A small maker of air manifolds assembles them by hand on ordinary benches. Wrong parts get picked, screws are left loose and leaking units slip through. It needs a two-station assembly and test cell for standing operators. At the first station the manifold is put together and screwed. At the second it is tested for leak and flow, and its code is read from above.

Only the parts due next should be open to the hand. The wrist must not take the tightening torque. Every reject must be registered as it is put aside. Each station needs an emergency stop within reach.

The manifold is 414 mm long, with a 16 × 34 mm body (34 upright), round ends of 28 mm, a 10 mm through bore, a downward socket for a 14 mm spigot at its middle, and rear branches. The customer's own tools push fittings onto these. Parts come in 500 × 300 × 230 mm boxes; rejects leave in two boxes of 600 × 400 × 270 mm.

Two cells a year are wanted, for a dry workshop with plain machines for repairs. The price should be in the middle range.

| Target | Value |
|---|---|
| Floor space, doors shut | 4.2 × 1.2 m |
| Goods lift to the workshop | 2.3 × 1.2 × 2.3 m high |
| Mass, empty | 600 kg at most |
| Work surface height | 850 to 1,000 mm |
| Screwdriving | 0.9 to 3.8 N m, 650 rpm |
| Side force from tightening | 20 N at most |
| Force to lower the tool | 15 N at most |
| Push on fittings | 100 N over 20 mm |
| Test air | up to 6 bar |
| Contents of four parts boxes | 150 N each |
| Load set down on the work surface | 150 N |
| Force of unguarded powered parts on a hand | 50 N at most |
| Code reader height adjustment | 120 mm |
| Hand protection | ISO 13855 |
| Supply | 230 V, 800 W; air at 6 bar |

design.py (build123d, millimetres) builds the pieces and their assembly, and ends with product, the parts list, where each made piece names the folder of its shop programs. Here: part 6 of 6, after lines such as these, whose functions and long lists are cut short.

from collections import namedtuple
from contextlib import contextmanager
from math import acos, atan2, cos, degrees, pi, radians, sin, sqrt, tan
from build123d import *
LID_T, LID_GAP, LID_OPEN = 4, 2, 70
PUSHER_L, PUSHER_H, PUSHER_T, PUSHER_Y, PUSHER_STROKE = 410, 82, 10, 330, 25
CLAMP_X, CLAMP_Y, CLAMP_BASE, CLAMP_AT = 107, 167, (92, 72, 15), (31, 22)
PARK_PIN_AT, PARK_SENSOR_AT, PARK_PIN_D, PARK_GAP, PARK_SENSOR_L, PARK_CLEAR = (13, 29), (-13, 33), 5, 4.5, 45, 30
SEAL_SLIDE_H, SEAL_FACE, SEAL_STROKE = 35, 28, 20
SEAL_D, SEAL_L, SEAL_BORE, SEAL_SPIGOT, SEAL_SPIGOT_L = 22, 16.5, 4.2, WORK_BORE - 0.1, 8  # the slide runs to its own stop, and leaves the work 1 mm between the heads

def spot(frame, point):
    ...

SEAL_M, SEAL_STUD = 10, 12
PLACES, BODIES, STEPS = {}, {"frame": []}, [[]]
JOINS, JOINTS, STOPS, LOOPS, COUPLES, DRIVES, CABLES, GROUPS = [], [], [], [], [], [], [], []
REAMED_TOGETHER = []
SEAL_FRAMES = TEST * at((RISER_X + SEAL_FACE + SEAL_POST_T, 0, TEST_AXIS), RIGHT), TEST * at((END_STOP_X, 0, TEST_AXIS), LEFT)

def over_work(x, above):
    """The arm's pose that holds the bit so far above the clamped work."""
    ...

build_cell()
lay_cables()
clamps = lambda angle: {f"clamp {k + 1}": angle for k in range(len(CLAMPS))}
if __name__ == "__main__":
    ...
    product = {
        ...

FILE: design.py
        # Rails. 230 V 16 A: mains inlet, then straight to the main switch. Breaker 1, 6 A and 30 mA: both contactors in series, then the
        #   screwdriver's controller (1.8 A at its peak) and the scanning head's (0.7 A). Breaker 2, 6 A and 30 mA: power supply (1.3 A).
        #   24 V 10 A from the power supply, 6 A drawn, through the fuse module: 2 A for controller, bus module, input boxes and switch; 2 A for
        #   safety relays, contactors and valves; 4 A for touch panels and leak tester, by 4 mm leads; 3 A for light curtains and junction box.
        #   30 V, 12 A peak, from the screwdriver's controller. Air, 6 bar: service unit, both valve terminals and the leak tester.
        # Motor. Screwdriver, 3 A running and 10 A at 3.8 N m, with its speed sensor and start switch: its controller, by the 6 mm lead
        #   (1 mm2) that hangs from the cable clip; a 5 mm lead takes that controller's signals to the programmable controller.
        # Cylinders, two 4 mm hoses each, but only the opening one on a lid's. Five lids: 5/2 valves 1 to 5, their closing outlets plugged. Pusher: valve 6. Four clamps: valves 7 to 10. Seal slide: test valve 1;
        #   these six vent both hoses when they centre, and have a meter-in throttle in each port of their cylinders.
        #   Lids, pusher and clamps each have a supply zone, fed by the terminal's 4 mm lead.
        #   Test air, up to 6 bar: leak tester, moving seal head, workpiece, fixed seal head, test valve 2 (shut for leak, open for flow).
        # Sensors. Every cylinder has two reed switches, on one 3 mm lead. Bin lids, pusher, six part sensors, park sensor and start switch: input
        #   box 1. Table lids and clamps: junction box, and by its 7 mm lead to safety relay 2 and the controller. Seal slide, test sensor, start
        #   switch and the reject bins' light grids: input box 2. Each input box and valve terminal has a 6 mm lead to its own port of the bus module;
        #   each touch panel, the leak tester and the scanning head's controller, to its own port of the network switch.
        # Safety. The emergency stops of the cabinet and of both stations (these by 5 mm leads to the terminals) lie in series in both channels.
        #   They and the reset button: safety relay 1, which drops both contactors, all solenoids and the air unit's dump valve; that,
        #   or the lockable air valve, vents every cylinder. Light curtains: safety relays 2 and 3, by 5 mm leads; each vents its station's pusher or
        #   seal slide, and clamps that are not yet shut. Once shut, the clamps' reed switches bridge relay 2, so they stay fed while the screws are
        #   driven. An open table lid counts as a broken curtain. Air only opens the lids: they close by weight, with about 5 N at the edge.
        #   Their hinges and cylinders still need finger covers.
        #   The controller reports any lid that leaves its shut switch out of turn.
        # Interlocks. Bin lid 1 and the left table lid each move only while the other is shut; bin lids 2 and 3, only while the arm is parked;
        #   the pusher and the screwdriver, only while all clamps are shut; test air, only while the seal slide is home.
        # Earth. Studs in the cabinet, on its mounting plate and on its door; a lug on each frame, and straps from it to its table and its cable tray.
        "cables": CABLES,
        "order": STEPS[0],
        "show": [
            {"move": {"bin lid 1": LID_OPEN, "right table lid": LID_OPEN}, "seconds": 1.2},
            {"move": {"bin lid 1": 0, "right table lid": 0, "bin lid 2": LID_OPEN, "bin lid 3": LID_OPEN}, "seconds": 1.2},
            {"move": {"bin lid 2": 0, "bin lid 3": 0, "head height": -60, **clamps(90)}, "seconds": 1.2},
            {"move": {"arm.slide": -PARK_CLEAR, "reach": 60, "pusher": PUSHER_STROKE, "seal": SEAL_STROKE}, "seconds": 0.5},
            {"move": over_work(-CLAMP_X, 25), "seconds": 0.9},
            {"move": {**over_work(-CLAMP_X, 0), "spindle": 1440}, "seconds": 0.6, "steady": True},
            {"move": over_work(-CLAMP_X, 25), "seconds": 0.3},
            {"move": over_work(CLAMP_X, 25), "seconds": 0.7},
            {"move": {**over_work(CLAMP_X, 0), "spindle": 2880}, "seconds": 0.6, "steady": True},
            {"move": over_work(CLAMP_X, 50), "seconds": 0.3},
            {"move": {"reach": 0, "arm.turn": 0, "arm.slide": -PARK_CLEAR, "pusher": 0, "seal": 0, "head height": 0}, "seconds": 0.9},
            {"move": {"arm.slide": 0, **clamps(0)}, "seconds": 0.6},
            {"move": {"left table lid": LID_OPEN}, "seconds": 1.2},
            {"move": {"left table lid": 0}, "seconds": 1.2},
        ],
        "carries": [{"on": [name], "newtons": 150} for name in [f"Parts box-{k}" for k in (1, 2, 3, 4)] + ["Table lid-1", "Table lid-2"]],
        "tolerances": {"together": REAMED_TOGETHER},
        "spec": {
            "grams": 505000,
            "volts": 230,
            "watts": 800,
            "loads": [{"joint": "spindle", "newton_metres": 3.8}],
            "flows": [{"of": "air", "bar": 6, "in": spot(seal, (0, 0, -SEAL_STUD - 4)), "out": spot(seal, (0, 0, SEAL_L + 6)), "bore": 2} for seal in SEAL_FRAMES],
        },
    }
